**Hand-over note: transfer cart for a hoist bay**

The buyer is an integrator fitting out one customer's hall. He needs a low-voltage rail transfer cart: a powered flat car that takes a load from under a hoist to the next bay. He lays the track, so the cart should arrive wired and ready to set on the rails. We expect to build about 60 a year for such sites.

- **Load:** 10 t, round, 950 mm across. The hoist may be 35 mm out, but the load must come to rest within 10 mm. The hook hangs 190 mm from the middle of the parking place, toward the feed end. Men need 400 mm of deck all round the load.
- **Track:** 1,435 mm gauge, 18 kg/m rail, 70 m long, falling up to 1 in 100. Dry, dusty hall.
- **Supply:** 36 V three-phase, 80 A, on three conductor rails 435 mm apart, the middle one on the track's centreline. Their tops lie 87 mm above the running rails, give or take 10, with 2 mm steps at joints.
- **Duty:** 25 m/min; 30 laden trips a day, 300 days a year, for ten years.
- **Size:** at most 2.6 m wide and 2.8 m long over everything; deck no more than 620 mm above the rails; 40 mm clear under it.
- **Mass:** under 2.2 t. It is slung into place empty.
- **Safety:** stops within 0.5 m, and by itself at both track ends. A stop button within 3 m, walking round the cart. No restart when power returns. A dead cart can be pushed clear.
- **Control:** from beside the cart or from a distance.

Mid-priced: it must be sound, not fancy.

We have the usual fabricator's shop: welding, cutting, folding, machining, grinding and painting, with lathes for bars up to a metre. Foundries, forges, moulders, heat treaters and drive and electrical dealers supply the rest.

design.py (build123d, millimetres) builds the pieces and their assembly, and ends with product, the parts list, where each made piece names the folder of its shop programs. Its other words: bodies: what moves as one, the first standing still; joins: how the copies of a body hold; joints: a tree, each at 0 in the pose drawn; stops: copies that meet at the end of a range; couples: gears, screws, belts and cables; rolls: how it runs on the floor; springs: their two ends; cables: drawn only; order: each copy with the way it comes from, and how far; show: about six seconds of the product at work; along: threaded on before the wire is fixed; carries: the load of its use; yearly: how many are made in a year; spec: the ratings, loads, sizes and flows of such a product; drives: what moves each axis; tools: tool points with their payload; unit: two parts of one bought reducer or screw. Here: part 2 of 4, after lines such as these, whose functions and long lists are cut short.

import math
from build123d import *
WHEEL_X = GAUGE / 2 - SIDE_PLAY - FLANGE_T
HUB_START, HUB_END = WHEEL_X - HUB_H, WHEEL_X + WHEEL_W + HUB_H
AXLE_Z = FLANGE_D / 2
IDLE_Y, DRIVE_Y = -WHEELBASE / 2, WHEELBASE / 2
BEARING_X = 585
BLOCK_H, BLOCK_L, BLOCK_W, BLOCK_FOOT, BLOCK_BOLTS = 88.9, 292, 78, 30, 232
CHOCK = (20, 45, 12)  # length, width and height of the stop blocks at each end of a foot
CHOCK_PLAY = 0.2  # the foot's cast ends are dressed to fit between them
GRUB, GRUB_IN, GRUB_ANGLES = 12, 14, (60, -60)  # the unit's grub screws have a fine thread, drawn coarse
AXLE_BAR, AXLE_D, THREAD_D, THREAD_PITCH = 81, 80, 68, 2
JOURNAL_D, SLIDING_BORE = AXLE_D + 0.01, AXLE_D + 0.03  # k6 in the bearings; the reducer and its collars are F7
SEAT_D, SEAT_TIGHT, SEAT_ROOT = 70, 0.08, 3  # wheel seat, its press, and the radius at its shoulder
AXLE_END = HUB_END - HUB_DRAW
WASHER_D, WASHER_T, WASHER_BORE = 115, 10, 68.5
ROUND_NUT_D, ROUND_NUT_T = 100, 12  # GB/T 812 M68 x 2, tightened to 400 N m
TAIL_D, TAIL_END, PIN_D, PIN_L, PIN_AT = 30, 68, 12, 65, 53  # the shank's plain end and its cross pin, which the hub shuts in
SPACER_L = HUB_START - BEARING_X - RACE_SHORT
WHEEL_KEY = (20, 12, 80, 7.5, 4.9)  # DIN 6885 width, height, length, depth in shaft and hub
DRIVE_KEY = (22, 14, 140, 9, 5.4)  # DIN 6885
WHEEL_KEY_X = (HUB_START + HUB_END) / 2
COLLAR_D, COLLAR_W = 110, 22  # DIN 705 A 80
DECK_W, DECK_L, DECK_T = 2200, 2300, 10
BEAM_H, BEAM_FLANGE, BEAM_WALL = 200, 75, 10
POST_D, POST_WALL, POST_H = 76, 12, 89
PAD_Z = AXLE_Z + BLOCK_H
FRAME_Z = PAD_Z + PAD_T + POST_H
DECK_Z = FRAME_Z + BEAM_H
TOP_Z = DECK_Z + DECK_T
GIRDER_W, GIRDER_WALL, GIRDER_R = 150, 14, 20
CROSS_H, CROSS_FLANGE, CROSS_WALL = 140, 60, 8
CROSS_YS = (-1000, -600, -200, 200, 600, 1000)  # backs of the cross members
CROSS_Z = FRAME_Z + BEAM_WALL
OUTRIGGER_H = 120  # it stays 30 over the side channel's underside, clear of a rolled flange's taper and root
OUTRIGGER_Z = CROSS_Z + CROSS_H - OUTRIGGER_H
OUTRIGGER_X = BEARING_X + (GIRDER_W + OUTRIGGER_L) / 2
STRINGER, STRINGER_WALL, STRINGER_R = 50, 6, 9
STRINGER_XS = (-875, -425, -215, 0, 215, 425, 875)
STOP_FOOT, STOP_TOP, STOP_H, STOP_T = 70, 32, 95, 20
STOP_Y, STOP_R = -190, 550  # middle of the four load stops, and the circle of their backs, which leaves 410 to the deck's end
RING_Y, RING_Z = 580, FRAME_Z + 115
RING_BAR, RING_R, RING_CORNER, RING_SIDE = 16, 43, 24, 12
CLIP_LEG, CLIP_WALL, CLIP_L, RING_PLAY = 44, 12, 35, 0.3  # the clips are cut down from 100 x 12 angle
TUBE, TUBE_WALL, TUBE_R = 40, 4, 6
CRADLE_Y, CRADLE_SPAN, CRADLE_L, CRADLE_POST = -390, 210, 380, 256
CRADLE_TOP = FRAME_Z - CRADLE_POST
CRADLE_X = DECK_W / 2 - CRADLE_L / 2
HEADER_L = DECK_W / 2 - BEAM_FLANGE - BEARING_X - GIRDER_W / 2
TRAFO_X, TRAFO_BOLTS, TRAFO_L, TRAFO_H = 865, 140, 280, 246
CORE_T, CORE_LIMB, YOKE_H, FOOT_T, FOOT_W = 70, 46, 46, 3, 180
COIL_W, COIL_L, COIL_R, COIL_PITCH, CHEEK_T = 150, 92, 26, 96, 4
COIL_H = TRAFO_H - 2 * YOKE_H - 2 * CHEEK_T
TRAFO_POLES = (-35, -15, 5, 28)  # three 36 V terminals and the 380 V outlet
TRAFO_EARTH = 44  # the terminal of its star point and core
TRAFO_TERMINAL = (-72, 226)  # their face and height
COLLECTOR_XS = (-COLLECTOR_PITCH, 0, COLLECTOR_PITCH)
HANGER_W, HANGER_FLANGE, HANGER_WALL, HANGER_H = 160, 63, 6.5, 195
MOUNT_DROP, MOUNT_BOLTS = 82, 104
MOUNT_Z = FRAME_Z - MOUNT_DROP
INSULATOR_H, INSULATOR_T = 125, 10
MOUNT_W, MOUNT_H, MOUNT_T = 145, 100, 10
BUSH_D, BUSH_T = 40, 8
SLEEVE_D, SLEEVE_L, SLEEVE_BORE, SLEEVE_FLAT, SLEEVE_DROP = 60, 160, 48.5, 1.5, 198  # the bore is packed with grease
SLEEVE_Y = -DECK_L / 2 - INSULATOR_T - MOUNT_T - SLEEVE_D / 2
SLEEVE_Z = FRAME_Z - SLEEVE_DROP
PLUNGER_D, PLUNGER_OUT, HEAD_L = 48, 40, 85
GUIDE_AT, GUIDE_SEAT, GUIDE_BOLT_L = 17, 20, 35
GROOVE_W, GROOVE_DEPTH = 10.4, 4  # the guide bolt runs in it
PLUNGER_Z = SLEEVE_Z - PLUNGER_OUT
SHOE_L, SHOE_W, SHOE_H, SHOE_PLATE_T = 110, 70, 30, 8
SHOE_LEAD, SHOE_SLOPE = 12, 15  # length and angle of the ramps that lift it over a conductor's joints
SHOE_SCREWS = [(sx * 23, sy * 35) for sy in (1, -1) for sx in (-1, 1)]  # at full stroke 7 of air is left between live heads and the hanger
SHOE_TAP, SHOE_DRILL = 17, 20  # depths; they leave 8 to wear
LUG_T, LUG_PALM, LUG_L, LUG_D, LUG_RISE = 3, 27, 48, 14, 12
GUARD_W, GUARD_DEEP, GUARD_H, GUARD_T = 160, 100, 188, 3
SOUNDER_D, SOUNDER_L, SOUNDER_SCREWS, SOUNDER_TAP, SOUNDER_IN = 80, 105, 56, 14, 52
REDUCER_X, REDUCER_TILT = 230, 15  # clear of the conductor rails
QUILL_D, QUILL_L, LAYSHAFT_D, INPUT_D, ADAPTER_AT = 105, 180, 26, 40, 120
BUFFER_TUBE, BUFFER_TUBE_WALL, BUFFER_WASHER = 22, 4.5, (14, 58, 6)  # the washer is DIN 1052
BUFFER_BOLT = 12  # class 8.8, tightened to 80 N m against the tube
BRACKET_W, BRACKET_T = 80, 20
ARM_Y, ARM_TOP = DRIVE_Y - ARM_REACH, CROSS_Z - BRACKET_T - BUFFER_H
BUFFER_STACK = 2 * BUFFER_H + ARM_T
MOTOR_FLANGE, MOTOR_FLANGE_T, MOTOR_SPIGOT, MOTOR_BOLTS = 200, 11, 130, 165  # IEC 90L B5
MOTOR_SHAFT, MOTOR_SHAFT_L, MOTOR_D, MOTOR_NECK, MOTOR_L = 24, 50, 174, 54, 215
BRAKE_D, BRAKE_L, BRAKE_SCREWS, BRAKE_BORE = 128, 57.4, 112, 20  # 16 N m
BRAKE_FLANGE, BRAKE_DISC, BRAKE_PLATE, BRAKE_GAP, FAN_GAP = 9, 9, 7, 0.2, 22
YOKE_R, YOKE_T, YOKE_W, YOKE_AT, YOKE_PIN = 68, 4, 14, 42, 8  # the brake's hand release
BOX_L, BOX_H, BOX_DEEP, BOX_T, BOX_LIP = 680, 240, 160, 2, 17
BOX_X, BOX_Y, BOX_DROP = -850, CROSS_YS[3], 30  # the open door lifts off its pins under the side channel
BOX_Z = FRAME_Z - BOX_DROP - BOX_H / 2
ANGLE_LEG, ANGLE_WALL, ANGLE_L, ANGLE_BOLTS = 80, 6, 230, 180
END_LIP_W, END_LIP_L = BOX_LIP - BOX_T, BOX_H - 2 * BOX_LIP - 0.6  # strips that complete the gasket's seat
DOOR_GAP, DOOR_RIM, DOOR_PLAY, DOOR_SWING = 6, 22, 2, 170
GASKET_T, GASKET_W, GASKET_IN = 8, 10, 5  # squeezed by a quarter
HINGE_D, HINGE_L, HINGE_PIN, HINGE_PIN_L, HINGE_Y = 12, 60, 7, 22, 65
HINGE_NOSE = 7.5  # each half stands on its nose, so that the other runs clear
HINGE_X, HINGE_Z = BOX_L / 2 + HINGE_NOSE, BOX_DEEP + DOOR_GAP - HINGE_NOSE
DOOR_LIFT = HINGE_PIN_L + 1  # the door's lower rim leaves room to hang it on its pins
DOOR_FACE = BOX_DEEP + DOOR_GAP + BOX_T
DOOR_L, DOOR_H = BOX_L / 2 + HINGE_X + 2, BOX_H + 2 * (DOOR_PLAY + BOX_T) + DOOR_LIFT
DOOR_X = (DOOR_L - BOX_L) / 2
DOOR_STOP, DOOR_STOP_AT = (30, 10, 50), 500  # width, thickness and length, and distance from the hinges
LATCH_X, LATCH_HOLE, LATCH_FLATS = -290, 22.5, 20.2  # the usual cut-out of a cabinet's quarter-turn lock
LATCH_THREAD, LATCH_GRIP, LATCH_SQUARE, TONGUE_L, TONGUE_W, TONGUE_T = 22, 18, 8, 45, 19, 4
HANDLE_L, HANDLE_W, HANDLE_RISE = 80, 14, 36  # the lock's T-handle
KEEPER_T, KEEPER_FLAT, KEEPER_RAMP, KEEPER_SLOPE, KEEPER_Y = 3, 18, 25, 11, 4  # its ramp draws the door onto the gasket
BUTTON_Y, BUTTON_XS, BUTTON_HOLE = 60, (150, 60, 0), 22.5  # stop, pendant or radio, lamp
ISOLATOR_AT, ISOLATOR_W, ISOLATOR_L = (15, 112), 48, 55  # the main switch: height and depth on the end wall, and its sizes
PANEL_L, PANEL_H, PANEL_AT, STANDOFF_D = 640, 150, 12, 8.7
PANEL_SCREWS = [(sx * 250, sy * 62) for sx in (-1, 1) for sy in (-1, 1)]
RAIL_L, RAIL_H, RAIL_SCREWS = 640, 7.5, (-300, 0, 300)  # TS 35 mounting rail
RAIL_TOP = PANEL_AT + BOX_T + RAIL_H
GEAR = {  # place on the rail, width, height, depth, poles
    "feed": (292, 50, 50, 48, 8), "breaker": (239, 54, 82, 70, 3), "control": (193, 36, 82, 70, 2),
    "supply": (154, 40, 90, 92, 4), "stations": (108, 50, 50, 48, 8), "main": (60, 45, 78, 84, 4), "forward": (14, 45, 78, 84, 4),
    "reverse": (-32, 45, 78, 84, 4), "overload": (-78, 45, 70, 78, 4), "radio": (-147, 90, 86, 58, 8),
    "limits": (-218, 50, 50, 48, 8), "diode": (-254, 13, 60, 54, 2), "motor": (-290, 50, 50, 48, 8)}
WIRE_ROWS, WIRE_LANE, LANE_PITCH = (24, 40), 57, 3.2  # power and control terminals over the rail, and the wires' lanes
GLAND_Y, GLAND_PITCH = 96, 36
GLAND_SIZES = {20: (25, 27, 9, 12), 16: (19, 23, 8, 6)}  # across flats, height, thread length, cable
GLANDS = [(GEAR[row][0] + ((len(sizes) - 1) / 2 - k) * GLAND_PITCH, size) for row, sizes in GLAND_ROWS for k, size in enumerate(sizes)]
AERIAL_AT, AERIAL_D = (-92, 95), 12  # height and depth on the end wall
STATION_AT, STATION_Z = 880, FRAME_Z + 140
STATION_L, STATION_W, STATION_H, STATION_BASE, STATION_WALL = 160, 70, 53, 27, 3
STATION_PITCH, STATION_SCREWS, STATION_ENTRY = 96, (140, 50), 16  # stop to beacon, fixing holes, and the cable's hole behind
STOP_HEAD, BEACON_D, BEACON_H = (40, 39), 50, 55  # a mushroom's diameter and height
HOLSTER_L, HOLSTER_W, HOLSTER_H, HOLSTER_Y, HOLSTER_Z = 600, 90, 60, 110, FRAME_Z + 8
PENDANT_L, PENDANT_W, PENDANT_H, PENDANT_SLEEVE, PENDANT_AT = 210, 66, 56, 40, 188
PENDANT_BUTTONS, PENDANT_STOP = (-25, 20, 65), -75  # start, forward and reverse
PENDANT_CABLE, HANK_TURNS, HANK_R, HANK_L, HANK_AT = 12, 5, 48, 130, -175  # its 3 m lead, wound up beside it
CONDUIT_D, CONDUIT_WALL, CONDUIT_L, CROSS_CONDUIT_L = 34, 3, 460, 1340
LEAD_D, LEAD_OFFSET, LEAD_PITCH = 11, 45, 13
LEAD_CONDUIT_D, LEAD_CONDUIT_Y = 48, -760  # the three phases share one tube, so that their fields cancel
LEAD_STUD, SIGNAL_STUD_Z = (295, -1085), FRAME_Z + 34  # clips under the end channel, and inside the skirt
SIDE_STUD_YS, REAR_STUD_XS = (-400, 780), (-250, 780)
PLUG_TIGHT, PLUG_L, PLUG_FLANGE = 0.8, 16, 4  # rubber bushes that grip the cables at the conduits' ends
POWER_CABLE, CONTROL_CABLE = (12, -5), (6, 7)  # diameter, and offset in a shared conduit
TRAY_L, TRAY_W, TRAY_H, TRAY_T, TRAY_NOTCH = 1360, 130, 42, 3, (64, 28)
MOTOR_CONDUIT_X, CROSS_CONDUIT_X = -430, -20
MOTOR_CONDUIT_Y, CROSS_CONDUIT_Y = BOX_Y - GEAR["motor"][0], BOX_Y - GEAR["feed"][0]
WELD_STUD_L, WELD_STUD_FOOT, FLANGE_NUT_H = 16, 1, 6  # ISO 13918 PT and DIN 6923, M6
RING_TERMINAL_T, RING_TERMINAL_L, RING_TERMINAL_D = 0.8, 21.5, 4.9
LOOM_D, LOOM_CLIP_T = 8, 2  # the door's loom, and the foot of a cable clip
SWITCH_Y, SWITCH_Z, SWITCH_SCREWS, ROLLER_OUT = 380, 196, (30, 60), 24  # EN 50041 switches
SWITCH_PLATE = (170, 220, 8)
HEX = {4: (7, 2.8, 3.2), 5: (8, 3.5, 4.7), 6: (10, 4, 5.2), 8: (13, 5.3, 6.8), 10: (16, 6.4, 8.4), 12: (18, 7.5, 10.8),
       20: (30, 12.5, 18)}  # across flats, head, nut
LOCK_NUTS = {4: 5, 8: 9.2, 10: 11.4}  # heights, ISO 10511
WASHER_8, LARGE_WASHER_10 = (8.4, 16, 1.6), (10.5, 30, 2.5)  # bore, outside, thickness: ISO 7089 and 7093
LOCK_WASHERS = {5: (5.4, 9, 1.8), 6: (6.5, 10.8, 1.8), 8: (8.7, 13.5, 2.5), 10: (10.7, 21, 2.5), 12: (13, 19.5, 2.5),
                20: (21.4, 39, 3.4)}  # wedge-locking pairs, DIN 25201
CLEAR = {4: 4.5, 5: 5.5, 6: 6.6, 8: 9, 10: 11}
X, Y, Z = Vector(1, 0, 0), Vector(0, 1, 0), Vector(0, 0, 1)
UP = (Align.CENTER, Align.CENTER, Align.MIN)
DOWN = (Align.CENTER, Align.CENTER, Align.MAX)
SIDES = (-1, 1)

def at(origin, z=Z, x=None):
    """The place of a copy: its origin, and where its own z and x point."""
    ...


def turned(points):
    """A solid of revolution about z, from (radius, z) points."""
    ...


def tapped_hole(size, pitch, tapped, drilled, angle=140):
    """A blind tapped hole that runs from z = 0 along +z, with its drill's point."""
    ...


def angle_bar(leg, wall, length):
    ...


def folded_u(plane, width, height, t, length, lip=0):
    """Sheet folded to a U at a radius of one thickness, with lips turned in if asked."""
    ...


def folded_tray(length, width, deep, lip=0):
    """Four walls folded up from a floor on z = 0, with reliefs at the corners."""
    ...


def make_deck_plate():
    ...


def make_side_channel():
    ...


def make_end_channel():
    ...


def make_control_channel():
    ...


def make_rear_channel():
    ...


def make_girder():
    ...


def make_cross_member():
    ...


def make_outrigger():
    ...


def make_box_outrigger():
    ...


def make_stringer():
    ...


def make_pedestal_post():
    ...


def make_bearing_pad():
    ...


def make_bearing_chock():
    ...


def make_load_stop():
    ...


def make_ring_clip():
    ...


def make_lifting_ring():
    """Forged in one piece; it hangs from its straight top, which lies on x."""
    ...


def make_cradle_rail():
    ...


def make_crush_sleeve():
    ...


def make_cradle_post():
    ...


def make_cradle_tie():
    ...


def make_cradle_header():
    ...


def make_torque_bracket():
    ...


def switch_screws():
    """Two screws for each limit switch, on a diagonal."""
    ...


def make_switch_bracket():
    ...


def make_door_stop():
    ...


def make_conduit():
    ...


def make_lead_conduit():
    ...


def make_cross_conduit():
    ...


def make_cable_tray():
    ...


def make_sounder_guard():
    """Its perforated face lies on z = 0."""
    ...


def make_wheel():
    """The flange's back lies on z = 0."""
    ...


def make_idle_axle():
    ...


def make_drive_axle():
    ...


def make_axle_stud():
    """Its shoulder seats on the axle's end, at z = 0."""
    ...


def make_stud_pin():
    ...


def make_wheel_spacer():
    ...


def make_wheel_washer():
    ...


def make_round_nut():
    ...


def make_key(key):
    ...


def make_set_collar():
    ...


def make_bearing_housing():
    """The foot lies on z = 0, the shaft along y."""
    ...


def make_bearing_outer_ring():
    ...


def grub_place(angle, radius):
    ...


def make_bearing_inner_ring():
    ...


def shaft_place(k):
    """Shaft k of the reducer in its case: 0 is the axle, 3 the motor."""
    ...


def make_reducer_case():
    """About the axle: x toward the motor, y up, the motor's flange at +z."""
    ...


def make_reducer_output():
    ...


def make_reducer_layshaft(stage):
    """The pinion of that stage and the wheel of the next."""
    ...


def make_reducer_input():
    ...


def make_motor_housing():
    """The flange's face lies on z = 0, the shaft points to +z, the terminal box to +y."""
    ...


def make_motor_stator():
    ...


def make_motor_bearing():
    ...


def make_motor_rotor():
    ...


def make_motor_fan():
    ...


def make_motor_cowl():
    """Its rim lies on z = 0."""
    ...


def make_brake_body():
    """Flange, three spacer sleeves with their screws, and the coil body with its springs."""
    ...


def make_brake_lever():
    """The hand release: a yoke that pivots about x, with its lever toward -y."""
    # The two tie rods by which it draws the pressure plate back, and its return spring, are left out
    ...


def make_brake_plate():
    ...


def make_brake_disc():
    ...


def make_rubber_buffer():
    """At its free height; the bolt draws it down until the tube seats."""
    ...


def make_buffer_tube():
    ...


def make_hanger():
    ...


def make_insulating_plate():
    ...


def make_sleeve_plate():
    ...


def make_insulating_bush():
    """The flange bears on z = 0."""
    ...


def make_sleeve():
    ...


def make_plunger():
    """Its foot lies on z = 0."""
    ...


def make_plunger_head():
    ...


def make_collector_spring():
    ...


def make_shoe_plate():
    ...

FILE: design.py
def make_shoe():
    """Its sliding face lies on z = 0; both ends lead in over rail joints."""
    with BuildPart() as shoe:
        Box(SHOE_W, SHOE_L, SHOE_H, align=UP)
        chamfer(shoe.edges().filter_by(Axis.X).group_by(Axis.Z)[0], SHOE_LEAD, SHOE_LEAD * math.tan(math.radians(SHOE_SLOPE)),
                reference=shoe.faces().sort_by(Axis.Z)[0])
        with Locations(*[at((x, y, SHOE_H), -Z) for x, y in SHOE_SCREWS]):
            add(tapped_hole(8, 1.25, SHOE_TAP, SHOE_DRILL), mode=Mode.SUBTRACT)
    return shoe.part


LUG_BARREL = Location((0, LUG_PALM, LUG_D / 2), (LUG_RISE - 90, 0, 0))


def make_cable_lug():
    with BuildPart() as lug:
        with BuildSketch():
            with Locations((0, LUG_PALM / 2)):
                SlotCenterToCenter(LUG_PALM, 16, rotation=90)
            Circle(8.4 / 2, mode=Mode.SUBTRACT)
        extrude(amount=LUG_T)
        with Locations(LUG_BARREL):
            Cylinder(LUG_D / 2, LUG_L, align=UP)
    return lug.part


# ---------------------------------------------------------------- transformer, sounder, switches

def make_transformer_core():
    """Three-limb core with its clamps and their bolts; the feet lie on z = 0."""
    with BuildPart() as core:
        with Locations((0, 0, FOOT_T)):
            Box(CORE_T + 16, TRAFO_L - 20, YOKE_H - FOOT_T, align=UP)
        with Locations((0, 0, TRAFO_H)):
            Box(CORE_T + 16, TRAFO_L - 20, YOKE_H, align=DOWN)
        with Locations((0, 0, YOKE_H)):
            with GridLocations(0, COIL_PITCH, 1, 3):
                Box(CORE_T, CORE_LIMB, TRAFO_H - 2 * YOKE_H, align=UP)
        for z in (YOKE_H - 14, TRAFO_H - 14):
            with Locations(*[at((sx * (CORE_T / 2 + 8), sy * (TRAFO_L / 2 - 25), z), sx * X) for sx in SIDES for sy in SIDES]):
                add(hexagon(HEX[8][0], HEX[8][2]))
                Cylinder(4, 16, align=UP)
    return core.part


def make_transformer_foot():
    """On the +x side of the core."""
    with BuildPart() as foot:
        with BuildSketch():
            with Locations((CORE_T / 2 - 10, 0)):
                Rectangle(FOOT_W / 2 - CORE_T / 2 + 10, TRAFO_L, align=(Align.MIN, Align.CENTER))
            fillet(vertices().group_by(Axis.X)[-1], 6)
            with Locations(*[(TRAFO_BOLTS / 2, side * CRADLE_SPAN / 2) for side in SIDES]):
                SlotOverall(22, CLEAR[8], mode=Mode.SUBTRACT)
        extrude(amount=FOOT_T)
    return foot.part


def coil_slice(grow, height):
    with BuildPart() as coil:
        with BuildSketch():
            RectangleRounded(COIL_W + 2 * grow, COIL_L + grow, COIL_R)
            Rectangle(CORE_T, CORE_LIMB, mode=Mode.SUBTRACT)
        extrude(amount=height)
    return coil.part


def make_transformer_coil():
    return coil_slice(0, COIL_H)


def make_transformer_cheek():
    return coil_slice(3, CHEEK_T)


def make_transformer_terminals():
    face, height = TRAFO_TERMINAL
    with BuildPart() as block:
        with Locations((face, 0, height)):
            Box(-face - CORE_T / 2 - 8, 104, 36, align=(Align.MIN, Align.CENTER, Align.CENTER))
        with Locations(*[at((face, y, height), X) for y in TRAFO_POLES]):
            Cylinder(6.5, 10, align=UP, mode=Mode.SUBTRACT)
        with Locations(*[(face + 16, y, height + 18) for y in TRAFO_POLES]):
            Cylinder(4.5, 5, align=DOWN, mode=Mode.SUBTRACT)
        with Locations(at((face, TRAFO_EARTH, height), X)):
            Cylinder(2.5, 10, align=UP, mode=Mode.SUBTRACT)
    return block.part


def make_sounder():
    r = SOUNDER_D / 2
    with BuildPart() as horn:
        add(turned([(0, 0), (r, 0), (r, 38), (r - 14, 42), (r - 2, SOUNDER_L), (r - 5, SOUNDER_L), (10, 60), (10, SOUNDER_L - 15),
                    (0, SOUNDER_L - 10)]))
        with Locations(at((0, 0, 20), X)):
            Cylinder(8, r + 14, align=UP)  # gland
        with GridLocations(0, SOUNDER_SCREWS, 1, 2):
            Cylinder(5 / 2, SOUNDER_TAP, align=UP, mode=Mode.SUBTRACT)  # M5
    return horn.part


def make_limit_switch():
    """Its back lies on z = 0; the gland points to +y, the roller lever hangs to -y."""
    # The lever swings 53 degrees on a cam and opens the contact at 25; it is drawn at rest, in one piece with the case
    with BuildPart() as switch:
        with BuildSketch():
            RectangleRounded(40, 76, 4)
        extrude(amount=40)
        with Locations((0, -53, 20)):
            Box(30, 30, 32)
        with Locations(at((0, 38, 20), Y)):
            add(hexagon(22, 8))
            Cylinder(9, 22, align=UP)
        with BuildSketch(Plane((15, -73, 20), x_dir=Y, z_dir=X)):
            SlotCenterToCenter(38, 14)
        extrude(amount=5)
        with Locations(at((ROLLER_OUT, -92, 20), X)):
            Cylinder(9, 8)
        with GridLocations(*SWITCH_SCREWS, 2, 2):
            Hole(5.3 / 2)
    return switch.part


# ---------------------------------------------------------------- control box

def make_control_box():
    """Its back lies on z = 0."""
    # The four corner seams and their reliefs are welded up tight; they are drawn as folded
    with BuildPart() as box:
        add(folded_tray(BOX_L, BOX_H, BOX_DEEP, BOX_LIP))
        for x, size in GLANDS:
            with Locations((x, GLAND_Y)):
                Cylinder(size / 2 + 0.2, BOX_T, align=UP, mode=Mode.SUBTRACT)
        with Locations(*PANEL_SCREWS):
            Cylinder(STANDOFF_D / 2, BOX_T, align=UP, mode=Mode.SUBTRACT)
        with Locations(at((-BOX_L / 2, *AERIAL_AT), X)):
            Cylinder(AERIAL_D / 2 + 0.2, BOX_T, align=UP, mode=Mode.SUBTRACT)
        with Locations(at((BOX_L / 2, *ISOLATOR_AT), -X)):
            Cylinder(BUTTON_HOLE / 2, BOX_T, align=UP, mode=Mode.SUBTRACT)
    return box.part


def make_end_lip():
    with BuildPart() as lip:
        Box(END_LIP_W, END_LIP_L, BOX_T, align=UP)
    return lip.part


def make_latch_keeper():
    """The tongue bears on z = 0; the ramp rises toward +y."""
    with BuildPart() as keeper:
        with BuildSketch(Plane.YZ):
            Rectangle(KEEPER_FLAT, KEEPER_T, align=(Align.MAX, Align.MIN))
        extrude(amount=END_LIP_W / 2, both=True)
        revolve(keeper.faces().sort_by(Axis.Y)[-1], Axis((0, 0, 2 * KEEPER_T), X), KEEPER_SLOPE)
        extrude(keeper.faces().sort_by(Axis.Y)[-1], amount=KEEPER_RAMP)
    return keeper.part


def make_box_angle():
    with BuildPart() as angle:
        add(angle_bar(ANGLE_LEG, ANGLE_WALL, ANGLE_L))
        with Locations(*[at((CROSS_FLANGE / 2, 0, side * ANGLE_BOLTS / 2), Y) for side in SIDES]):
            Cylinder(CLEAR[8] / 2, ANGLE_WALL, align=UP, mode=Mode.SUBTRACT)
    return angle.part


def door_holes():
    """The door is built face down about its own middle, so its y runs against the box's."""
    with BuildSketch() as holes:
        with Locations((LATCH_X, -DOOR_LIFT / 2)):
            Circle(LATCH_HOLE / 2)
            Rectangle(LATCH_FLATS, LATCH_HOLE, mode=Mode.INTERSECT)
        with Locations(*[(x, -BUTTON_Y - DOOR_LIFT / 2) for x in BUTTON_XS]):
            Circle(BUTTON_HOLE / 2)
    return holes.sketch


def make_box_door():
    with BuildPart() as door:
        add(folded_u(Plane.YZ.offset(DOOR_X), DOOR_H, DOOR_RIM, BOX_T, DOOR_L))
        extrude(door_holes(), amount=BOX_T, dir=Z, mode=Mode.SUBTRACT)
    return door.part


def make_door_gasket():
    with BuildPart() as gasket:
        with BuildSketch():
            RectangleRounded(BOX_L - 2 * GASKET_IN, BOX_H - 2 * GASKET_IN, 6)
            RectangleRounded(BOX_L - 2 * (GASKET_IN + GASKET_W), BOX_H - 2 * (GASKET_IN + GASKET_W), 3, mode=Mode.SUBTRACT)
        extrude(amount=GASKET_T)
    return gasket.part


def make_gear_panel():
    with BuildPart() as panel:
        with BuildSketch():
            RectangleRounded(PANEL_L, PANEL_H, 5)
            with Locations(*PANEL_SCREWS):
                Circle(CLEAR[6] / 2, mode=Mode.SUBTRACT)
            with Locations(*[(x, 0) for x in RAIL_SCREWS]):
                Circle(CLEAR[4] / 2, mode=Mode.SUBTRACT)
        extrude(amount=BOX_T)
    return panel.part


def make_mounting_rail():
    """TS 35 x 7.5; its flanges' faces lie on z = 0."""
    with BuildPart() as rail:
        with BuildSketch(Plane.YZ):
            Rectangle(35, 1, align=(Align.CENTER, Align.MAX))
            Rectangle(27, RAIL_H, align=(Align.CENTER, Align.MAX))
            Rectangle(25, RAIL_H - 1, align=(Align.CENTER, Align.MAX), mode=Mode.SUBTRACT)
        extrude(amount=RAIL_L / 2, both=True)
        with Locations(*[(x, 0) for x in RAIL_SCREWS]):
            Hole(CLEAR[4] / 2)
    return rail.part


def pole_x(name, pole):
    _, width, _, _, poles = GEAR[name]
    return ((poles - 1) / 2 - pole) * width / poles


def make_switchgear(name):
    """A unit that clips on the TS 35 rail, with wire entries above and below and screw wells in front."""
    _, width, height, depth, poles = GEAR[name]
    with BuildPart() as unit:
        with BuildSketch(Plane.YZ):
            with Locations((0, -6)):
                Rectangle(height, 6 + WIRE_ROWS[1] + 6, align=(Align.CENTER, Align.MIN))
                Rectangle(0.55 * height, 6 + depth, align=(Align.CENTER, Align.MIN))
            Rectangle(35, 1, align=(Align.CENTER, Align.MAX), mode=Mode.SUBTRACT)
            Rectangle(33.8, 6, align=(Align.CENTER, Align.MAX), mode=Mode.SUBTRACT)
        extrude(amount=width / 2, both=True)
        with Locations(*[at((pole_x(name, k), side * height / 2, z), side * Y) for k in range(poles) for side in SIDES for z in WIRE_ROWS]):
            Cylinder(2.2, 6, align=DOWN, mode=Mode.SUBTRACT)
        with Locations(*[(pole_x(name, k), side * 0.39 * height, WIRE_ROWS[1] + 6) for k in range(poles) for side in SIDES]):
            Cylinder(2.2, 3, align=DOWN, mode=Mode.SUBTRACT)
        if name in ("breaker", "control"):
            with Locations((0, 6, depth)):
                Box(width - 6, 7, 9, align=UP)  # toggle
    return unit.part


def make_hinge_half(side):
    """Weld-on hinge of drop section along y. The lower half (side -1) carries the pin; its nose points to -x, the upper one's to +z."""
    with BuildPart() as half:
        with Locations(at((0, 0, 0), side * Y)):
            Cylinder(HINGE_D / 2, HINGE_L / 2, align=UP)
        fillet(half.edges().filter_by(GeomType.CIRCLE).sort_by(lambda e: side * e.center().Y)[-1], 0.36 * HINGE_D)
        with BuildSketch(Plane((0, 0, 0), x_dir=-X if side < 0 else Z, z_dir=side * Y)):
            Polygon((0.35 * HINGE_D, -4), (HINGE_NOSE, -1.5), (HINGE_NOSE, 1.5), (0.35 * HINGE_D, 4), align=None)
        extrude(amount=0.4 * HINGE_L)
        with Locations(at((0, 0, 0), Y)):
            if side < 0:
                Cylinder(HINGE_PIN / 2, HINGE_PIN_L, align=UP)
            else:
                Cylinder(HINGE_PIN / 2 + 0.1, DOOR_LIFT, align=UP, mode=Mode.SUBTRACT)
    return half.part


def make_latch_barrel():
    """Its collar bears on z = 0."""
    with BuildPart() as barrel:
        Cylinder(LATCH_THREAD / 2, LATCH_GRIP - 0.2, align=DOWN)
        Box(20, LATCH_THREAD, 2 * LATCH_GRIP, mode=Mode.INTERSECT)
        Cylinder(28 / 2, 4.5, align=UP)
        chamfer(barrel.edges().group_by(Axis.Z)[-1], 1.5)
        Hole(13.1 / 2)
        with Locations((0, 0, -6)):
            Cylinder(16 / 2, LATCH_GRIP, align=UP, mode=Mode.SUBTRACT)
    return barrel.part


def make_latch_spindle():
    with BuildPart() as spindle:
        with Locations((0, 0, -LATCH_GRIP)):
            Cylinder(13 / 2, LATCH_GRIP - 5, align=UP)
            Box(LATCH_SQUARE, LATCH_SQUARE, TONGUE_T, align=DOWN)
        with Locations((0, 0, -5.9)):
            Cylinder(15.8 / 2, HANDLE_RISE + 5.9, align=UP)
        with BuildSketch(Plane.XY.offset(HANDLE_RISE)):
            SlotOverall(HANDLE_L, HANDLE_W)
        extrude(amount=-HANDLE_W)
        with Locations((0, 0, HANDLE_RISE)):
            Box(2, 8, 6, align=DOWN, mode=Mode.SUBTRACT)  # keyhole
        with Locations((0, 0, -LATCH_GRIP - TONGUE_T)):
            Cylinder(5 / 2, 13, align=UP, mode=Mode.SUBTRACT)  # M5
    return spindle.part


def make_latch_tongue():
    with BuildPart() as tongue:
        with BuildSketch():
            with Locations(((TONGUE_W / 2 - TONGUE_L) / 2, 0)):
                SlotOverall(TONGUE_L + TONGUE_W / 2, TONGUE_W)
            Rectangle(LATCH_SQUARE, LATCH_SQUARE, mode=Mode.SUBTRACT)
        extrude(amount=TONGUE_T)
    return tongue.part


def button_barrel():
    """Its end has two flats, which keep the contact block from turning."""
    with BuildPart() as barrel:
        Cylinder(22 / 2, 20, align=DOWN)
        Box(18, 22, 20, align=DOWN, mode=Mode.INTERSECT)
        Cylinder(22 / 2, 12, align=DOWN)
    return barrel.part


def make_button(head_d, rise):
    """22 mm panel unit: the collar bears on z = 0, the threaded barrel points to -z."""
    # The sealing washer that it is sold with is drawn as part of the collar
    with BuildPart() as button:
        Cylinder(29.5 / 2, 10, align=UP)
        Cylinder(22 / 2, rise - 1, align=UP)
        with Locations((0, 0, rise)):
            Cylinder(head_d / 2, min(14, rise - 10), align=DOWN)
        fillet(button.edges().group_by(Axis.Z)[-1], head_d / 8)
        add(button_barrel())
    return button.part


def make_contact_block():
    """Clips on the end of the barrel."""
    with BuildPart() as block:
        with Locations((0, 0, -12)):
            Box(30, 38, 32, align=DOWN)
        add(button_barrel(), mode=Mode.SUBTRACT)
        with Locations(*[at((side * 15, y, -36), side * X) for side in SIDES for y in (-10, 10)]):
            Cylinder(2.2, 6, align=DOWN, mode=Mode.SUBTRACT)
    return block.part


def make_key_switch():
    with BuildPart() as switch:
        add(make_button(23, 14))
        with BuildSketch(Plane.YZ):
            with Locations((0, 24)):
                RectangleRounded(20, 22, 5)  # the key's bow
        extrude(amount=1.5, both=True)
    return switch.part


def make_isolator_knob():
    """Its plate bears on z = 0; a padlock through the grip holds it off."""
    with BuildPart() as knob:
        with BuildSketch():
            RectangleRounded(ISOLATOR_W, ISOLATOR_W, 4)
        extrude(amount=6)
        Cylinder(21, 16, align=UP)
        Box(10, 40, 34, align=UP)
        add(button_barrel())
        with Locations(at((0, 10, 25), X)):
            Cylinder(4, 10, mode=Mode.SUBTRACT)
    return knob.part


def make_isolator_block():
    """Clips on the end of the knob's barrel; its terminals are shrouded."""
    with BuildPart() as block:
        with BuildSketch(Plane.XY.offset(-12)):
            RectangleRounded(ISOLATOR_W, ISOLATOR_W, 4)
        extrude(amount=12 - ISOLATOR_L)
        add(button_barrel(), mode=Mode.SUBTRACT)
    return block.part


def make_aerial():
    with BuildPart() as aerial:
        Cylinder(4.5, 75, align=UP)
        fillet(aerial.edges().group_by(Axis.Z)[-1], 3)
        add(hexagon(17, 8))
        Cylinder(AERIAL_D / 2, 10, align=DOWN)
    return aerial.part


def make_gland(size):
    """Bears on z = 0; the thread points to -z. Its seal is drawn closed on the cable."""
    across, height, thread_length, cable_d = GLAND_SIZES[size]
    with BuildPart() as gland:
        Cylinder(0.48 * across, height, align=UP)
        fillet(gland.edges().group_by(Axis.Z)[-1], 3)
        add(hexagon(across, 6))
        with Locations((0, 0, 8)):
            add(hexagon(across, 9))
        Cylinder(size / 2, thread_length, align=DOWN)
        Hole(cable_d / 2)
    return gland.part


def make_cable_bush(conduit, *cables):
    """Its flange bears on z = 0; cables are diameter and offset."""
    r, flange = (conduit + PLUG_TIGHT) / 2 - CONDUIT_WALL, conduit / 2 - 0.5
    with BuildPart() as bush:
        add(turned([(0, -PLUG_L), (r - 1.5, -PLUG_L), (r, 3 - PLUG_L), (r, 0), (flange, 0), (flange, PLUG_FLANGE), (0, PLUG_FLANGE)]))
        for diameter, offset in cables:
            with Locations((offset, 0)):
                Hole(diameter / 2)
    return bush.part


def make_ring_terminal():
    """The wire leaves along +x."""
    with BuildPart() as terminal:
        with BuildSketch():
            Circle(6)
            Rectangle(12, 4, align=(Align.MIN, Align.CENTER))
            Circle(3.2, mode=Mode.SUBTRACT)
        extrude(amount=RING_TERMINAL_T)
        with Locations(at((RING_TERMINAL_L, 0, RING_TERMINAL_T), X)):
            Cylinder(RING_TERMINAL_D / 2, 10.5, align=DOWN)
    return terminal.part


def clip_axis(cable_d):
    """Where a clip holds its cable."""
    return Vector(cable_d / 2 + 10, 0, cable_d / 2 + 2.8)


def make_cable_clip(cable_d):
    """The screw's hole lies on z; the cable runs along y."""
    reach, _, height = clip_axis(cable_d)
    with BuildPart() as clip:
        with BuildSketch():
            Circle(7.5)
            Rectangle(reach, 15, align=(Align.MIN, Align.CENTER))
            Circle(3.2, mode=Mode.SUBTRACT)
        extrude(amount=LOOM_CLIP_T)
        with Locations(at((reach, 0, height), Y)):
            Cylinder(height, 17.4)
            Cylinder(cable_d / 2, 17.4, mode=Mode.SUBTRACT)
    return clip.part


# ---------------------------------------------------------------- stop stations and pendant

def station_shell(height):
    """Half of a station's case, with its floor on z = 0."""
    with BuildPart() as shell:
        with BuildSketch():
            RectangleRounded(STATION_L, STATION_W, 5)
        extrude(amount=height)
        with BuildSketch(Plane.XY.offset(STATION_WALL)):
            RectangleRounded(STATION_L - 2 * STATION_WALL, STATION_W - 2 * STATION_WALL, 5 - STATION_WALL)
        extrude(amount=height, mode=Mode.SUBTRACT)
    return shell.part


def station_screws():
    return [(k * STATION_SCREWS[0] / 2, k * STATION_SCREWS[1] / 2) for k in SIDES]


def make_station_base():
    with BuildPart() as base:
        add(station_shell(STATION_BASE))
        Hole(STATION_ENTRY / 2)
        with Locations(*station_screws()):
            Hole(CLEAR[5] / 2)
    return base.part


def make_station_lid():
    """Its face lies on z = 0."""
    with BuildPart() as lid:
        add(station_shell(STATION_H - STATION_BASE))
        fillet(lid.edges().group_by(Axis.Z)[0], 2)
        with GridLocations(STATION_PITCH, 0, 2, 1):
            Hole(22 / 2)
        with GridLocations(STATION_L - 14, STATION_W - 14, 2, 2):
            Cylinder(3, 1.5, align=UP, mode=Mode.SUBTRACT)  # sunk lid screws
    return lid.part


def make_station_stop():
    with BuildPart() as stop:
        add(make_button(*STOP_HEAD))
        add(make_contact_block())
    return stop.part


def make_beacon():
    with BuildPart() as beacon:
        Cylinder(BEACON_D / 2 - 2, BEACON_H, align=UP)
        fillet(beacon.edges().group_by(Axis.Z)[-1], 0.3 * BEACON_D)
        Cylinder(BEACON_D / 2, 12, align=UP)
        Cylinder(22 / 2, 20, align=DOWN)
        add(make_contact_block())
    return beacon.part


def make_pendant_holster():
    """Its floor lies on z = 0; the corner reliefs drain it."""
    return folded_tray(HOLSTER_L, HOLSTER_W, HOLSTER_H)


def make_pendant_case():
    """Its back lies on z = 0; the lead comes in at -x."""
    with BuildPart() as case:
        Box(PENDANT_L, PENDANT_W, PENDANT_H, align=UP)
        fillet(case.edges(), 8)
        with Locations(at((-PENDANT_L / 2, 0, PENDANT_H / 2), -X)):
            Cone(16, 9, PENDANT_SLEEVE, align=UP)
            Cylinder(PENDANT_CABLE / 2, PENDANT_SLEEVE, align=UP, mode=Mode.SUBTRACT)
        with Locations(*[(x, 0, PENDANT_H) for x in (PENDANT_STOP, *PENDANT_BUTTONS)]):
            Cylinder(22 / 2, 20, align=DOWN, mode=Mode.SUBTRACT)
    return case.part


# ---------------------------------------------------------------- standard fasteners

def hexagon(across, height):
    with BuildPart() as prism:
        with BuildSketch():
            RegularPolygon(across / 2, 6, major_radius=False)
        extrude(amount=height)
        face, corner, lead = 0.485 * across, 0.6 * across, min(0.07 * across, height / 3)
        add(turned([(0, 0), (face, 0), (corner, lead), (corner, height - lead), (face, height), (0, height)]), rotation=(0, 0, 15),
            mode=Mode.INTERSECT)
    return prism.part


def shank(size, length):
    return turned([(0, 0), (size / 2, 0), (size / 2, 0.6 - length), (size / 2 - 0.6, -length), (0, -length)])


def make_hex_bolt(size, length):
    with BuildPart() as bolt:
        add(hexagon(*HEX[size][:2]))
        add(shank(size, length))
    return bolt.part


def hex_prism(across, top, depth):
    with BuildPart() as prism:
        with BuildSketch(Plane.XY.offset(top)):
            RegularPolygon(across / 2, 6, major_radius=False)
        extrude(amount=-depth)
    return prism.part


def make_cap_screw(size, length):
    head, key = {5: (8.5, 4), 10: (16, 8)}[size]
    with BuildPart() as screw:
        Cylinder(head / 2, size, align=UP)
        chamfer(screw.edges().group_by(Axis.Z)[-1], 0.09 * size)
        add(hex_prism(key, size, 0.55 * size), mode=Mode.SUBTRACT)
        add(shank(size, length))
    return screw.part


def make_pan_screw(size, length):
    head, height = {4: (8, 3.1), 5: (9.5, 3.7), 6: (12, 4.6)}[size]
    with BuildPart() as screw:
        Cylinder(head / 2, height, align=UP)
        fillet(screw.edges().group_by(Axis.Z)[-1], 0.5 * height)
        with Locations(Location((0, 0, height)), Location((0, 0, height), (0, 0, 90))):
            Box(0.5 * head, 0.2 * size, 0.55 * height, align=DOWN, mode=Mode.SUBTRACT)
        add(shank(size, length))
    return screw.part


def make_set_screw(size, length):
    with BuildPart() as screw:
        add(shank(size, length))
        add(hex_prism(size / 2, 0, 0.39 * length), mode=Mode.SUBTRACT)
    return screw.part


def make_nut(size, across=None, height=None):
    with BuildPart() as nut:
        add(hexagon(across or HEX[size][0], height or HEX[size][2]))
        Hole(size / 2)
    return nut.part


def make_lock_nut(size):
    across, _, height = HEX[size]
    with BuildPart() as nut:
        add(hexagon(across, height))
        with Locations((0, 0, height)):
            Cone(0.47 * across, 0.4 * across, LOCK_NUTS[size] - height, align=UP)
        Hole(size / 2)
    return nut.part


def make_flange_nut():
    with BuildPart() as nut:
        add(hexagon(HEX[6][0], FLANGE_NUT_H))
        Cylinder(14.2 / 2, 1.1, align=UP)
        Hole(6 / 2)
    return nut.part


def make_weld_stud():
    with BuildPart() as stud:
        Cylinder(6 / 2, WELD_STUD_L, align=UP)
        Cylinder(7.5 / 2, WELD_STUD_FOOT, align=UP)
    return stud.part


def make_washer(bore, outside, thickness):
    with BuildPart() as washer:
        Cylinder(outside / 2, thickness, align=UP)
        Hole(bore / 2)
    return washer.part


# ---------------------------------------------------------------- places

def toes(origin, way):
    """A channel that stands on edge, with its flanges pointing that way."""
    return at(origin, Z.cross(way), Z)


def on_axle(side, y, out):
    """On an axle, so far out from the cart's middle; keyways are on top."""
    return at((side * out, y, AXLE_Z), side * X, Z)


def key_place(side, y, key, diameter, middle):
    return at((side * middle, y, AXLE_Z + diameter / 2 - key[3]))


CORNERS = [(side, y) for y in (IDLE_Y, DRIVE_Y) for side in SIDES]
BLOCK_BOLT_PLACES = [(side * BEARING_X, y + k * BLOCK_BOLTS / 2) for side, y in CORNERS for k in SIDES]
BOX_OUTRIGGERS = [(-1, CROSS_YS[2]), (-1, CROSS_YS[4])]
OUTRIGGERS = [(side, y) for side in SIDES for y in CROSS_YS if (side, y) not in BOX_OUTRIGGERS]
CROSS_MID, OUTRIGGER_MID = CROSS_Z + CROSS_H / 2, OUTRIGGER_Z + OUTRIGGER_H / 2
CHOCKS = [at((side * BEARING_X, y + k * ((BLOCK_L + CHOCK[0]) / 2 + CHOCK_PLAY), PAD_Z - CHOCK[2] / 2), Z, Y) for side, y in CORNERS for k in SIDES]
RINGS = [(side, k * RING_Y) for side in (1, -1) for k in SIDES]
CLIP_OUT = (CLIP_LEG + CLIP_WALL) / math.sqrt(2)
RING_OUT = DECK_W / 2 + RING_BAR / 2 + RING_PLAY
RING_TOP = RING_Z - (CLIP_LEG - CLIP_WALL) / math.sqrt(2) + RING_BAR / 2 + RING_PLAY + RING_BAR / math.sqrt(2)
CRADLE_YS = [CRADLE_Y + side * CRADLE_SPAN / 2 for side in SIDES]
CRADLE_XS = [CRADLE_X + side * (CRADLE_L - TUBE) / 2 for side in SIDES]
TRAFO = at((TRAFO_X, CRADLE_Y, CRADLE_TOP))
TRAFO_BOLT_PLACES = [(TRAFO_X + side * TRAFO_BOLTS / 2, y) for y in CRADLE_YS for side in SIDES]
REDUCER = at((REDUCER_X, DRIVE_Y, AXLE_Z), -X, -Y)
INPUT = REDUCER * Pos(shaft_place(3)) * Rot(0, 0, -90)
MOTOR = INPUT * Pos(0, 0, ADAPTER_AT) * Rot(0, 180, 0)
BRAKE = MOTOR * Pos(0, 0, -MOTOR_L) * Rot(0, 180, 0)
RELEASE = BRAKE * Pos(0, 0, YOKE_AT)
MOTOR_BOLT_PLACES = [MOTOR * Rot(0, 0, 45 + 90 * k) * at((MOTOR_BOLTS / 2, 0, -MOTOR_FLANGE_T), -Z) for k in range(4)]
COLLAR_XS = [REDUCER_X + side * (QUILL_L + COLLAR_W) / 2 for side in SIDES]
BUFFER_FOOT = CROSS_Z - BRACKET_T - BUFFER_STACK
MOUNT_FACE = -DECK_L / 2 - INSULATOR_T - MOUNT_T
MOUNT_PLACES = [x + side * MOUNT_BOLTS / 2 for x in COLLECTOR_XS for side in SIDES]
NUT_SEAT = SLEEVE_Y - SLEEVE_D / 2 + SLEEVE_FLAT
GUIDE_HEAD = SLEEVE_Y - PLUNGER_D / 2 + GROOVE_DEPTH - 0.5 - GUIDE_BOLT_L
LUGS = [at((x + SHOE_SCREWS[0][0], SLEEVE_Y + SHOE_SCREWS[0][1], PLUNGER_Z)) for x in COLLECTOR_XS]
GUARD = at((DECK_W / 2, 0, FRAME_Z - GUARD_H / 2), -X, -Y)
SOUNDER = GUARD * at((GUARD_T - GUARD_W / 2, 0, SOUNDER_IN), X, Z)
SWITCHES = at((ROLLER_OUT - BEARING_X, SWITCH_Y, SWITCH_Z), Y, -X)
BOX = at((BOX_X, BOX_Y, BOX_Z), -X, -Y)

DOOR = BOX * Pos(0, 0, DOOR_FACE)
HINGES = [BOX * Pos(HINGE_X, side * HINGE_Y, HINGE_Z) for side in SIDES]
OPEN_DOOR = BOX * Pos(HINGE_X, FRAME_Z - BOX_Z, HINGE_Z) * Rot(0, DOOR_SWING, 0)
LATCH, LIP_X = DOOR * Pos(LATCH_X, 0), BOX_L / 2 - BOX_T - END_LIP_W / 2
LATCH_END = LATCH * at((0, 0, -LATCH_GRIP - TONGUE_T), -Z)
BUTTONS = [DOOR * Pos(x, BUTTON_Y) for x in BUTTON_XS]
ANGLE_PLACES = [(-OUTRIGGER_X + k * ANGLE_BOLTS / 2, BOX_Y + side * (BOX_L + CROSS_FLANGE) / 2) for side in SIDES for k in SIDES]
AERIAL = BOX * at((-BOX_L / 2, *AERIAL_AT), -X)
ISOLATOR = BOX * at((BOX_L / 2, *ISOLATOR_AT), X)
STATIONS = [at((-DECK_W / 2, -STATION_AT, STATION_Z), -X, -Y), at((STATION_AT, DECK_L / 2, STATION_Z), Y, X)]
HOLSTER = at((-(DECK_W + HOLSTER_W) / 2, HOLSTER_Y, HOLSTER_Z), Z, Y)
PENDANT = HOLSTER * Pos(PENDANT_AT, 0, BOX_T)
CONDUIT_Z, UNDER_GIRDER_Z = CROSS_Z - LEAD_CONDUIT_D / 2, FRAME_Z - CONDUIT_D / 2
LEAD_MOUTHS = [at((LEAD_OFFSET, LEAD_CONDUIT_Y + side * CONDUIT_L / 2, CONDUIT_Z), side * Y) for side in SIDES]
CABLE_MOUTHS = [at((x + side * length / 2, y, UNDER_GIRDER_Z), side * X, Y) for x, y, length in
                ((MOTOR_CONDUIT_X, MOTOR_CONDUIT_Y, CONDUIT_L), (CROSS_CONDUIT_X, CROSS_CONDUIT_Y, CROSS_CONDUIT_L)) for side in SIDES]
EARTH_STUDS = [at((CRADLE_XS[0] - TUBE / 2, CRADLE_YS[1], FRAME_Z - 110), -X, -Y),  # frame, box and door
               BOX * at((225, -97, BOX_T), Z, X), DOOR * at((260, 20, -BOX_T), -Z, -Y)]
CLIP_STUDS = [BOX * at((296, BOX_T - BOX_H / 2, 100), Y, -X), DOOR * at((286, 20, -BOX_T), -Z, X)]  # box and door
LEAD_STUDS = [at((side * LEAD_STUD[0], LEAD_STUD[1], FRAME_Z), -Z, Y) for side in SIDES]
SIGNAL_STUDS = [*[at((BEAM_WALL - DECK_W / 2, y, SIGNAL_STUD_Z), X, -Z) for y in SIDE_STUD_YS],
                *[at((x, DECK_L / 2 - BEAM_WALL, SIGNAL_STUD_Z), -Y, -Z) for x in REAR_STUD_XS]]
ON_STUD = Pos(0, 0, WELD_STUD_FOOT + FLANGE_NUT_H)
STUDS = [*[(place, RING_TERMINAL_T) for place in EARTH_STUDS],  # with what their two nuts clamp
         *[(place, LOOM_CLIP_T) for place in CLIP_STUDS + LEAD_STUDS + SIGNAL_STUDS]]

# Where the lock washers of screws lie
BLOCK_SEATS = [at((x, y, PAD_Z - BLOCK_FOOT), -Z) for x, y in BLOCK_BOLT_PLACES]
BUFFER_SEAT = at((REDUCER_X, ARM_Y, BUFFER_FOOT - BUFFER_WASHER[2]), -Z)
SHOE_SEATS = [at((x + dx, SLEEVE_Y + dy, PLUNGER_Z + (0 if k else LUG_T))) for x in COLLECTOR_XS for k, (dx, dy) in enumerate(SHOE_SCREWS)]
SOUNDER_SEATS = [SOUNDER * at((0, side * SOUNDER_SCREWS / 2, -GUARD_T), -Z) for side in SIDES]
SWITCH_SEATS = [SWITCHES * Pos(x, y, 40) for x, y in switch_screws()]
STATION_SEATS = [place * Pos(x, y, STATION_WALL) for place in STATIONS for x, y in station_screws()]
BOX_SEATS = [at((x, y, OUTRIGGER_Z - ANGLE_WALL), -Z) for x, y in ANGLE_PLACES]
PANEL_SEATS = [BOX * Pos(x, y, PANEL_AT + BOX_T) for x, y in PANEL_SCREWS]


def on_rail(name):
    return BOX * Pos(GEAR[name][0], 0, RAIL_TOP)


def gland_places(size):
    return [BOX * Pos(x, GLAND_Y) for x, own in GLANDS if own == size]


if __name__ == "__main__":
    deck_plate, girder, chock, stud_pin = make_deck_plate(), make_girder(), make_bearing_chock(), make_stud_pin()
    cross_member, outrigger, box_outrigger, stringer = make_cross_member(), make_outrigger(), make_box_outrigger(), make_stringer()
    post, pad, load_stop = make_pedestal_post(), make_bearing_pad(), make_load_stop()
    ring_clip, lifting_ring, crush_sleeve = make_ring_clip(), make_lifting_ring(), make_crush_sleeve()
    cradle_rail, cradle_post, cradle_tie, cradle_header = make_cradle_rail(), make_cradle_post(), make_cradle_tie(), make_cradle_header()
    wheel, wheel_washer, round_nut, wheel_key = make_wheel(), make_wheel_washer(), make_round_nut(), make_key(WHEEL_KEY)
    axle_stud, spacer, collar = make_axle_stud(), make_wheel_spacer(), make_set_collar()
    housing, outer_ring, inner_ring = make_bearing_housing(), make_bearing_outer_ring(), make_bearing_inner_ring()
    hanger, insulator, sleeve_plate, bush = make_hanger(), make_insulating_plate(), make_sleeve_plate(), make_insulating_bush()
    sleeve, plunger, head, spring = make_sleeve(), make_plunger(), make_plunger_head(), make_collector_spring()
    shoe_plate, shoe, lug = make_shoe_plate(), make_shoe(), make_cable_lug()
    foot, coil, cheek = make_transformer_foot(), make_transformer_coil(), make_transformer_cheek()
    switch, buffer, motor_bearing = make_limit_switch(), make_rubber_buffer(), make_motor_bearing()
    box_angle, end_lip, hinge_pin, hinge_cap = make_box_angle(), make_end_lip(), make_hinge_half(-1), make_hinge_half(1)
    terminals, contactor, contacts, push_button = make_switchgear("feed"), make_switchgear("main"), make_contact_block(), make_button(23, 14)
    gland_20, gland_16, gland_nut_20, gland_nut_16 = make_gland(20), make_gland(16), make_nut(20, 26, 6), make_nut(16, 22, 5)
    lead_bush = make_cable_bush(LEAD_CONDUIT_D, *[(LEAD_D, k * LEAD_PITCH) for k in (-1, 0, 1)])
    cable_bush = make_cable_bush(CONDUIT_D, POWER_CABLE, CONTROL_CABLE)
    loom_clip, lead_clip, signal_clip = make_cable_clip(LOOM_D), make_cable_clip(LEAD_D), make_cable_clip(CONTROL_CABLE[0])
    station_base, station_lid, station_stop, beacon = make_station_base(), make_station_lid(), make_station_stop(), make_beacon()
    stop_button, station_screw = make_button(*STOP_HEAD), make_pan_screw(5, 12)
    weld_stud, flange_nut, ring_terminal, button_nut = make_weld_stud(), make_flange_nut(), make_ring_terminal(), make_nut(22, 27, 6)
    block_bolt, motor_bolt, guide_bolt = make_hex_bolt(20, 55), make_hex_bolt(10, 30), make_hex_bolt(10, GUIDE_BOLT_L)
    trafo_bolt, box_bolt, shoe_bolt = make_hex_bolt(8, 55), make_hex_bolt(8, 16), make_hex_bolt(8, 25)
    mount_screw, switch_screw = make_cap_screw(10, 50), make_cap_screw(5, 50)
    grub, collar_screw, standoff = make_set_screw(GRUB, GRUB), make_set_screw(12, 16), make_washer(6, STANDOFF_D, PANEL_AT)
    panel_screw, rail_screw, sounder_screw = make_pan_screw(6, 12), make_pan_screw(4, 10), make_pan_screw(5, 16)
    nut_10, washer_8, large_washer = make_nut(10), make_washer(*WASHER_8), make_washer(*LARGE_WASHER_10)
    lock_nut = {size: make_lock_nut(size) for size in LOCK_NUTS}
    lock_washer = {size: make_washer(*sizes) for size, sizes in LOCK_WASHERS.items()}
    on_washer = {size: Pos(0, 0, sizes[2]) for size, sizes in LOCK_WASHERS.items()}

    assembly = Compound(children=[
        at((0, 0, DECK_Z)) * deck_plate,  # Deck plate-1
        toes((DECK_W / 2, 0, FRAME_Z + BEAM_H / 2), -X) * make_side_channel(),  # Side channel-1
        toes((-DECK_W / 2, 0, FRAME_Z + BEAM_H / 2), X) * make_control_channel(),  # Control channel-1
        toes((0, -DECK_L / 2, FRAME_Z + BEAM_H / 2), Y) * make_end_channel(),  # End channel-1
        toes((0, DECK_L / 2, FRAME_Z + BEAM_H / 2), -Y) * make_rear_channel(),  # Rear channel-1
        *[at((side * BEARING_X, 0, FRAME_Z + BEAM_H / 2), Y) * girder for side in SIDES],  # Girder
        *[toes((0, y, CROSS_MID), Y if y < 0 else -Y) * cross_member for y in CROSS_YS],  # Cross member
        *[toes((side * OUTRIGGER_X, y, OUTRIGGER_MID), Y if y < 0 else -Y) * outrigger for side, y in OUTRIGGERS],  # Outrigger
        *[toes((side * OUTRIGGER_X, y, OUTRIGGER_MID), Y if y < 0 else -Y) * box_outrigger for side, y in BOX_OUTRIGGERS],  # Box outrigger
        *[at((x, 0, DECK_Z - STRINGER / 2), Y) * stringer for x in STRINGER_XS],  # Stringer
        *[at((x, y, FRAME_Z - POST_H / 2)) * post for x, y in BLOCK_BOLT_PLACES],  # Pedestal post
        *[at((side * BEARING_X, y, PAD_Z), Z, Y) * pad for side, y in CORNERS],  # Bearing pad
        *[place * chock for place in CHOCKS],  # Bearing chock
        *[Pos(0, STOP_Y, TOP_Z) * Rot(0, 0, 90 * k) * at((-STOP_R, STOP_T / 2, 0), -Y) * load_stop for k in range(4)],  # Load stop
        *[at((side * (DECK_W / 2 + CLIP_OUT), y, RING_Z), -side * Y, Z - side * X) * ring_clip for side, y in RINGS],  # Ring clip
        *[at((side * RING_OUT, y, RING_TOP), X) * lifting_ring for side, y in RINGS],  # Lifting ring
        *[at((CRADLE_X, y, CRADLE_TOP - TUBE / 2), X) * cradle_rail for y in CRADLE_YS],  # Cradle rail
        *[at((x, y, FRAME_Z - CRADLE_POST / 2)) * cradle_post for y in CRADLE_YS for x in CRADLE_XS],  # Cradle post
        *[at((x - side * TUBE_R, CRADLE_Y, CRADLE_TOP - TUBE / 2), Y) * cradle_tie for side, x in zip(SIDES, CRADLE_XS)],  # Cradle tie
        *[at((BEARING_X + (GIRDER_W + HEADER_L) / 2, y, FRAME_Z + TUBE / 2), X) * cradle_header for y in CRADLE_YS],  # Cradle header
        *[at((x, y, CRADLE_TOP - TUBE / 2)) * crush_sleeve for x, y in TRAFO_BOLT_PLACES],  # Crush sleeve
        at((REDUCER_X, ARM_Y, CROSS_Z - BRACKET_T)) * make_torque_bracket(),  # Torque bracket-1
        SWITCHES * Pos(0, 0, -SWITCH_PLATE[2]) * make_switch_bracket(),  # Switch bracket-1
        at((LEAD_OFFSET, LEAD_CONDUIT_Y, CONDUIT_Z), Y) * make_lead_conduit(),  # Lead conduit-1
        at((MOTOR_CONDUIT_X, MOTOR_CONDUIT_Y, UNDER_GIRDER_Z), X) * make_conduit(),  # Conduit-1
        at((CROSS_CONDUIT_X, CROSS_CONDUIT_Y, UNDER_GIRDER_Z), X) * make_cross_conduit(),  # Cross conduit-1
        at((0, CRADLE_Y, FRAME_Z - TRAY_H)) * make_cable_tray(),  # Cable tray-1
        GUARD * make_sounder_guard(),  # Sounder guard-1
        OPEN_DOOR * at((-DOOR_STOP_AT, -DOOR_STOP[2] / 2, DOOR_FACE - HINGE_Z + DOOR_STOP[1] / 2), Y) * make_door_stop(),  # Door stop-1
        *[place * lead_bush for place in LEAD_MOUTHS],  # Lead bush
        *[place * cable_bush for place in CABLE_MOUTHS],  # Cable bush

        on_axle(1, IDLE_Y, 0) * make_idle_axle(),  # Idle axle-1
        on_axle(1, DRIVE_Y, 0) * make_drive_axle(),  # Drive axle-1
        *[on_axle(side, y, AXLE_END) * axle_stud for side, y in CORNERS],  # Axle stud
        *[at((side * (AXLE_END - PIN_AT), y - PIN_L / 2, AXLE_Z), Y) * stud_pin for side, y in CORNERS],  # Stud pin
        *[on_axle(side, y, HUB_START - SPACER_L / 2) * spacer for side, y in CORNERS],  # Wheel spacer
        *[on_axle(side, y, WHEEL_X) * wheel for side, y in CORNERS],  # Wheel
        *[key_place(side, y, WHEEL_KEY, SEAT_D, WHEEL_KEY_X) * wheel_key for side, y in CORNERS],  # Wheel key
        *[on_axle(side, y, HUB_END) * wheel_washer for side, y in CORNERS],  # Wheel washer
        *[on_axle(side, y, HUB_END + WASHER_T + k * ROUND_NUT_T) * Rot(0, 0, 30 * k) * round_nut for k in (0, 1) for side, y in CORNERS],  # Round nut
        *[at((side * BEARING_X, y, PAD_Z), -Z, Y) * housing for side, y in CORNERS],  # Bearing housing
        *[on_axle(side, y, BEARING_X) * outer_ring for side, y in CORNERS],  # Bearing outer ring
        *[on_axle(side, y, BEARING_X) * inner_ring for side, y in CORNERS],  # Bearing inner ring
        *[on_axle(side, y, BEARING_X) * grub_place(a, JOURNAL_D / 2 + GRUB) * grub for side, y in CORNERS for a in GRUB_ANGLES],  # Grub screw
        *[place * lock_washer[20] for place in BLOCK_SEATS],  # Bearing washer
        *[place * on_washer[20] * block_bolt for place in BLOCK_SEATS],  # Bearing bolt

        key_place(1, DRIVE_Y, DRIVE_KEY, AXLE_D, REDUCER_X) * make_key(DRIVE_KEY),  # Drive key-1
        *[on_axle(1, DRIVE_Y, x) * collar for x in COLLAR_XS],  # Set collar
        *[at((x, DRIVE_Y, AXLE_Z + JOURNAL_D / 2 + 16)) * collar_screw for x in COLLAR_XS],  # Collar screw
        REDUCER * make_reducer_case(),  # Reducer case-1
        REDUCER * Rot(0, 0, 90) * make_reducer_output(),  # Reducer output-1
        REDUCER * Pos(shaft_place(1)) * make_reducer_layshaft(0),  # Reducer slow shaft-1
        REDUCER * Pos(shaft_place(2)) * make_reducer_layshaft(1),  # Reducer fast shaft-1
        INPUT * make_reducer_input(),  # Reducer input-1
        MOTOR * make_motor_housing(),  # Motor housing-1
        MOTOR * make_motor_stator(),  # Motor stator-1
        MOTOR * make_motor_rotor(),  # Motor rotor-1
        *[MOTOR * Pos(0, 0, z - 7.5) * motor_bearing for z in (-10, 20 - MOTOR_L)],  # Motor bearing
        BRAKE * make_brake_body(),  # Brake body-1
        RELEASE * make_brake_lever(),  # Brake lever-1
        BRAKE * make_brake_plate(),  # Brake plate-1
        BRAKE * make_brake_disc(),  # Brake disc-1
        BRAKE * Pos(0, 0, BRAKE_L + FAN_GAP) * make_motor_fan(),  # Motor fan-1
        BRAKE * make_motor_cowl(),  # Motor cowl-1
        *[place * lock_washer[10] for place in MOTOR_BOLT_PLACES],  # Motor washer
        *[place * on_washer[10] * motor_bolt for place in MOTOR_BOLT_PLACES],  # Motor bolt
        *[at((REDUCER_X, ARM_Y, z)) * buffer for z in (ARM_TOP, BUFFER_FOOT)],  # Rubber buffer
        at((REDUCER_X, ARM_Y, BUFFER_FOOT + BUFFER_STACK / 2)) * make_buffer_tube(),  # Buffer tube-1
        at((REDUCER_X, ARM_Y, BUFFER_FOOT), -Z) * make_washer(*BUFFER_WASHER),  # Buffer washer-1
        BUFFER_SEAT * lock_washer[BUFFER_BOLT],  # Buffer lock washer-1
        BUFFER_SEAT * on_washer[BUFFER_BOLT] * make_hex_bolt(BUFFER_BOLT, 100),  # Buffer bolt-1

        *[at((x, -DECK_L / 2, FRAME_Z - HANGER_H / 2)) * hanger for x in COLLECTOR_XS],  # Hanger
        *[at((x, -DECK_L / 2, MOUNT_Z), -Y) * insulator for x in COLLECTOR_XS],  # Insulating plate
        *[at((x, MOUNT_FACE + MOUNT_T, MOUNT_Z), -Y) * sleeve_plate for x in COLLECTOR_XS],  # Sleeve plate
        *[at((x, SLEEVE_Y, SLEEVE_Z)) * sleeve for x in COLLECTOR_XS],  # Sleeve
        *[at((x, MOUNT_FACE, MOUNT_Z), -Y) * bush for x in MOUNT_PLACES],  # Insulating bush
        *[at((x, MOUNT_FACE - BUSH_T, MOUNT_Z), -Y) * large_washer for x in MOUNT_PLACES],  # Bush washer
        *[at((x, MOUNT_FACE - BUSH_T - LARGE_WASHER_10[2], MOUNT_Z), -Y) * mount_screw for x in MOUNT_PLACES],  # Collector screw
        *[at((x, HANGER_WALL - DECK_L / 2, MOUNT_Z), Y) * lock_nut[10] for x in MOUNT_PLACES],  # Collector nut
        *[at((x, NUT_SEAT, SLEEVE_Z + GUIDE_AT), -Y) * nut_10 for x in COLLECTOR_XS],  # Weld nut
        *[at((x, NUT_SEAT - HEX[10][2], SLEEVE_Z + GUIDE_AT), -Y, Z) * nut_10 for x in COLLECTOR_XS],  # Guide lock nut
        *[at((x, GUIDE_HEAD, SLEEVE_Z + GUIDE_AT), -Y) * guide_bolt for x in COLLECTOR_XS],  # Guide bolt
        *[at((x, SLEEVE_Y, PLUNGER_Z)) * plunger for x in COLLECTOR_XS],  # Plunger
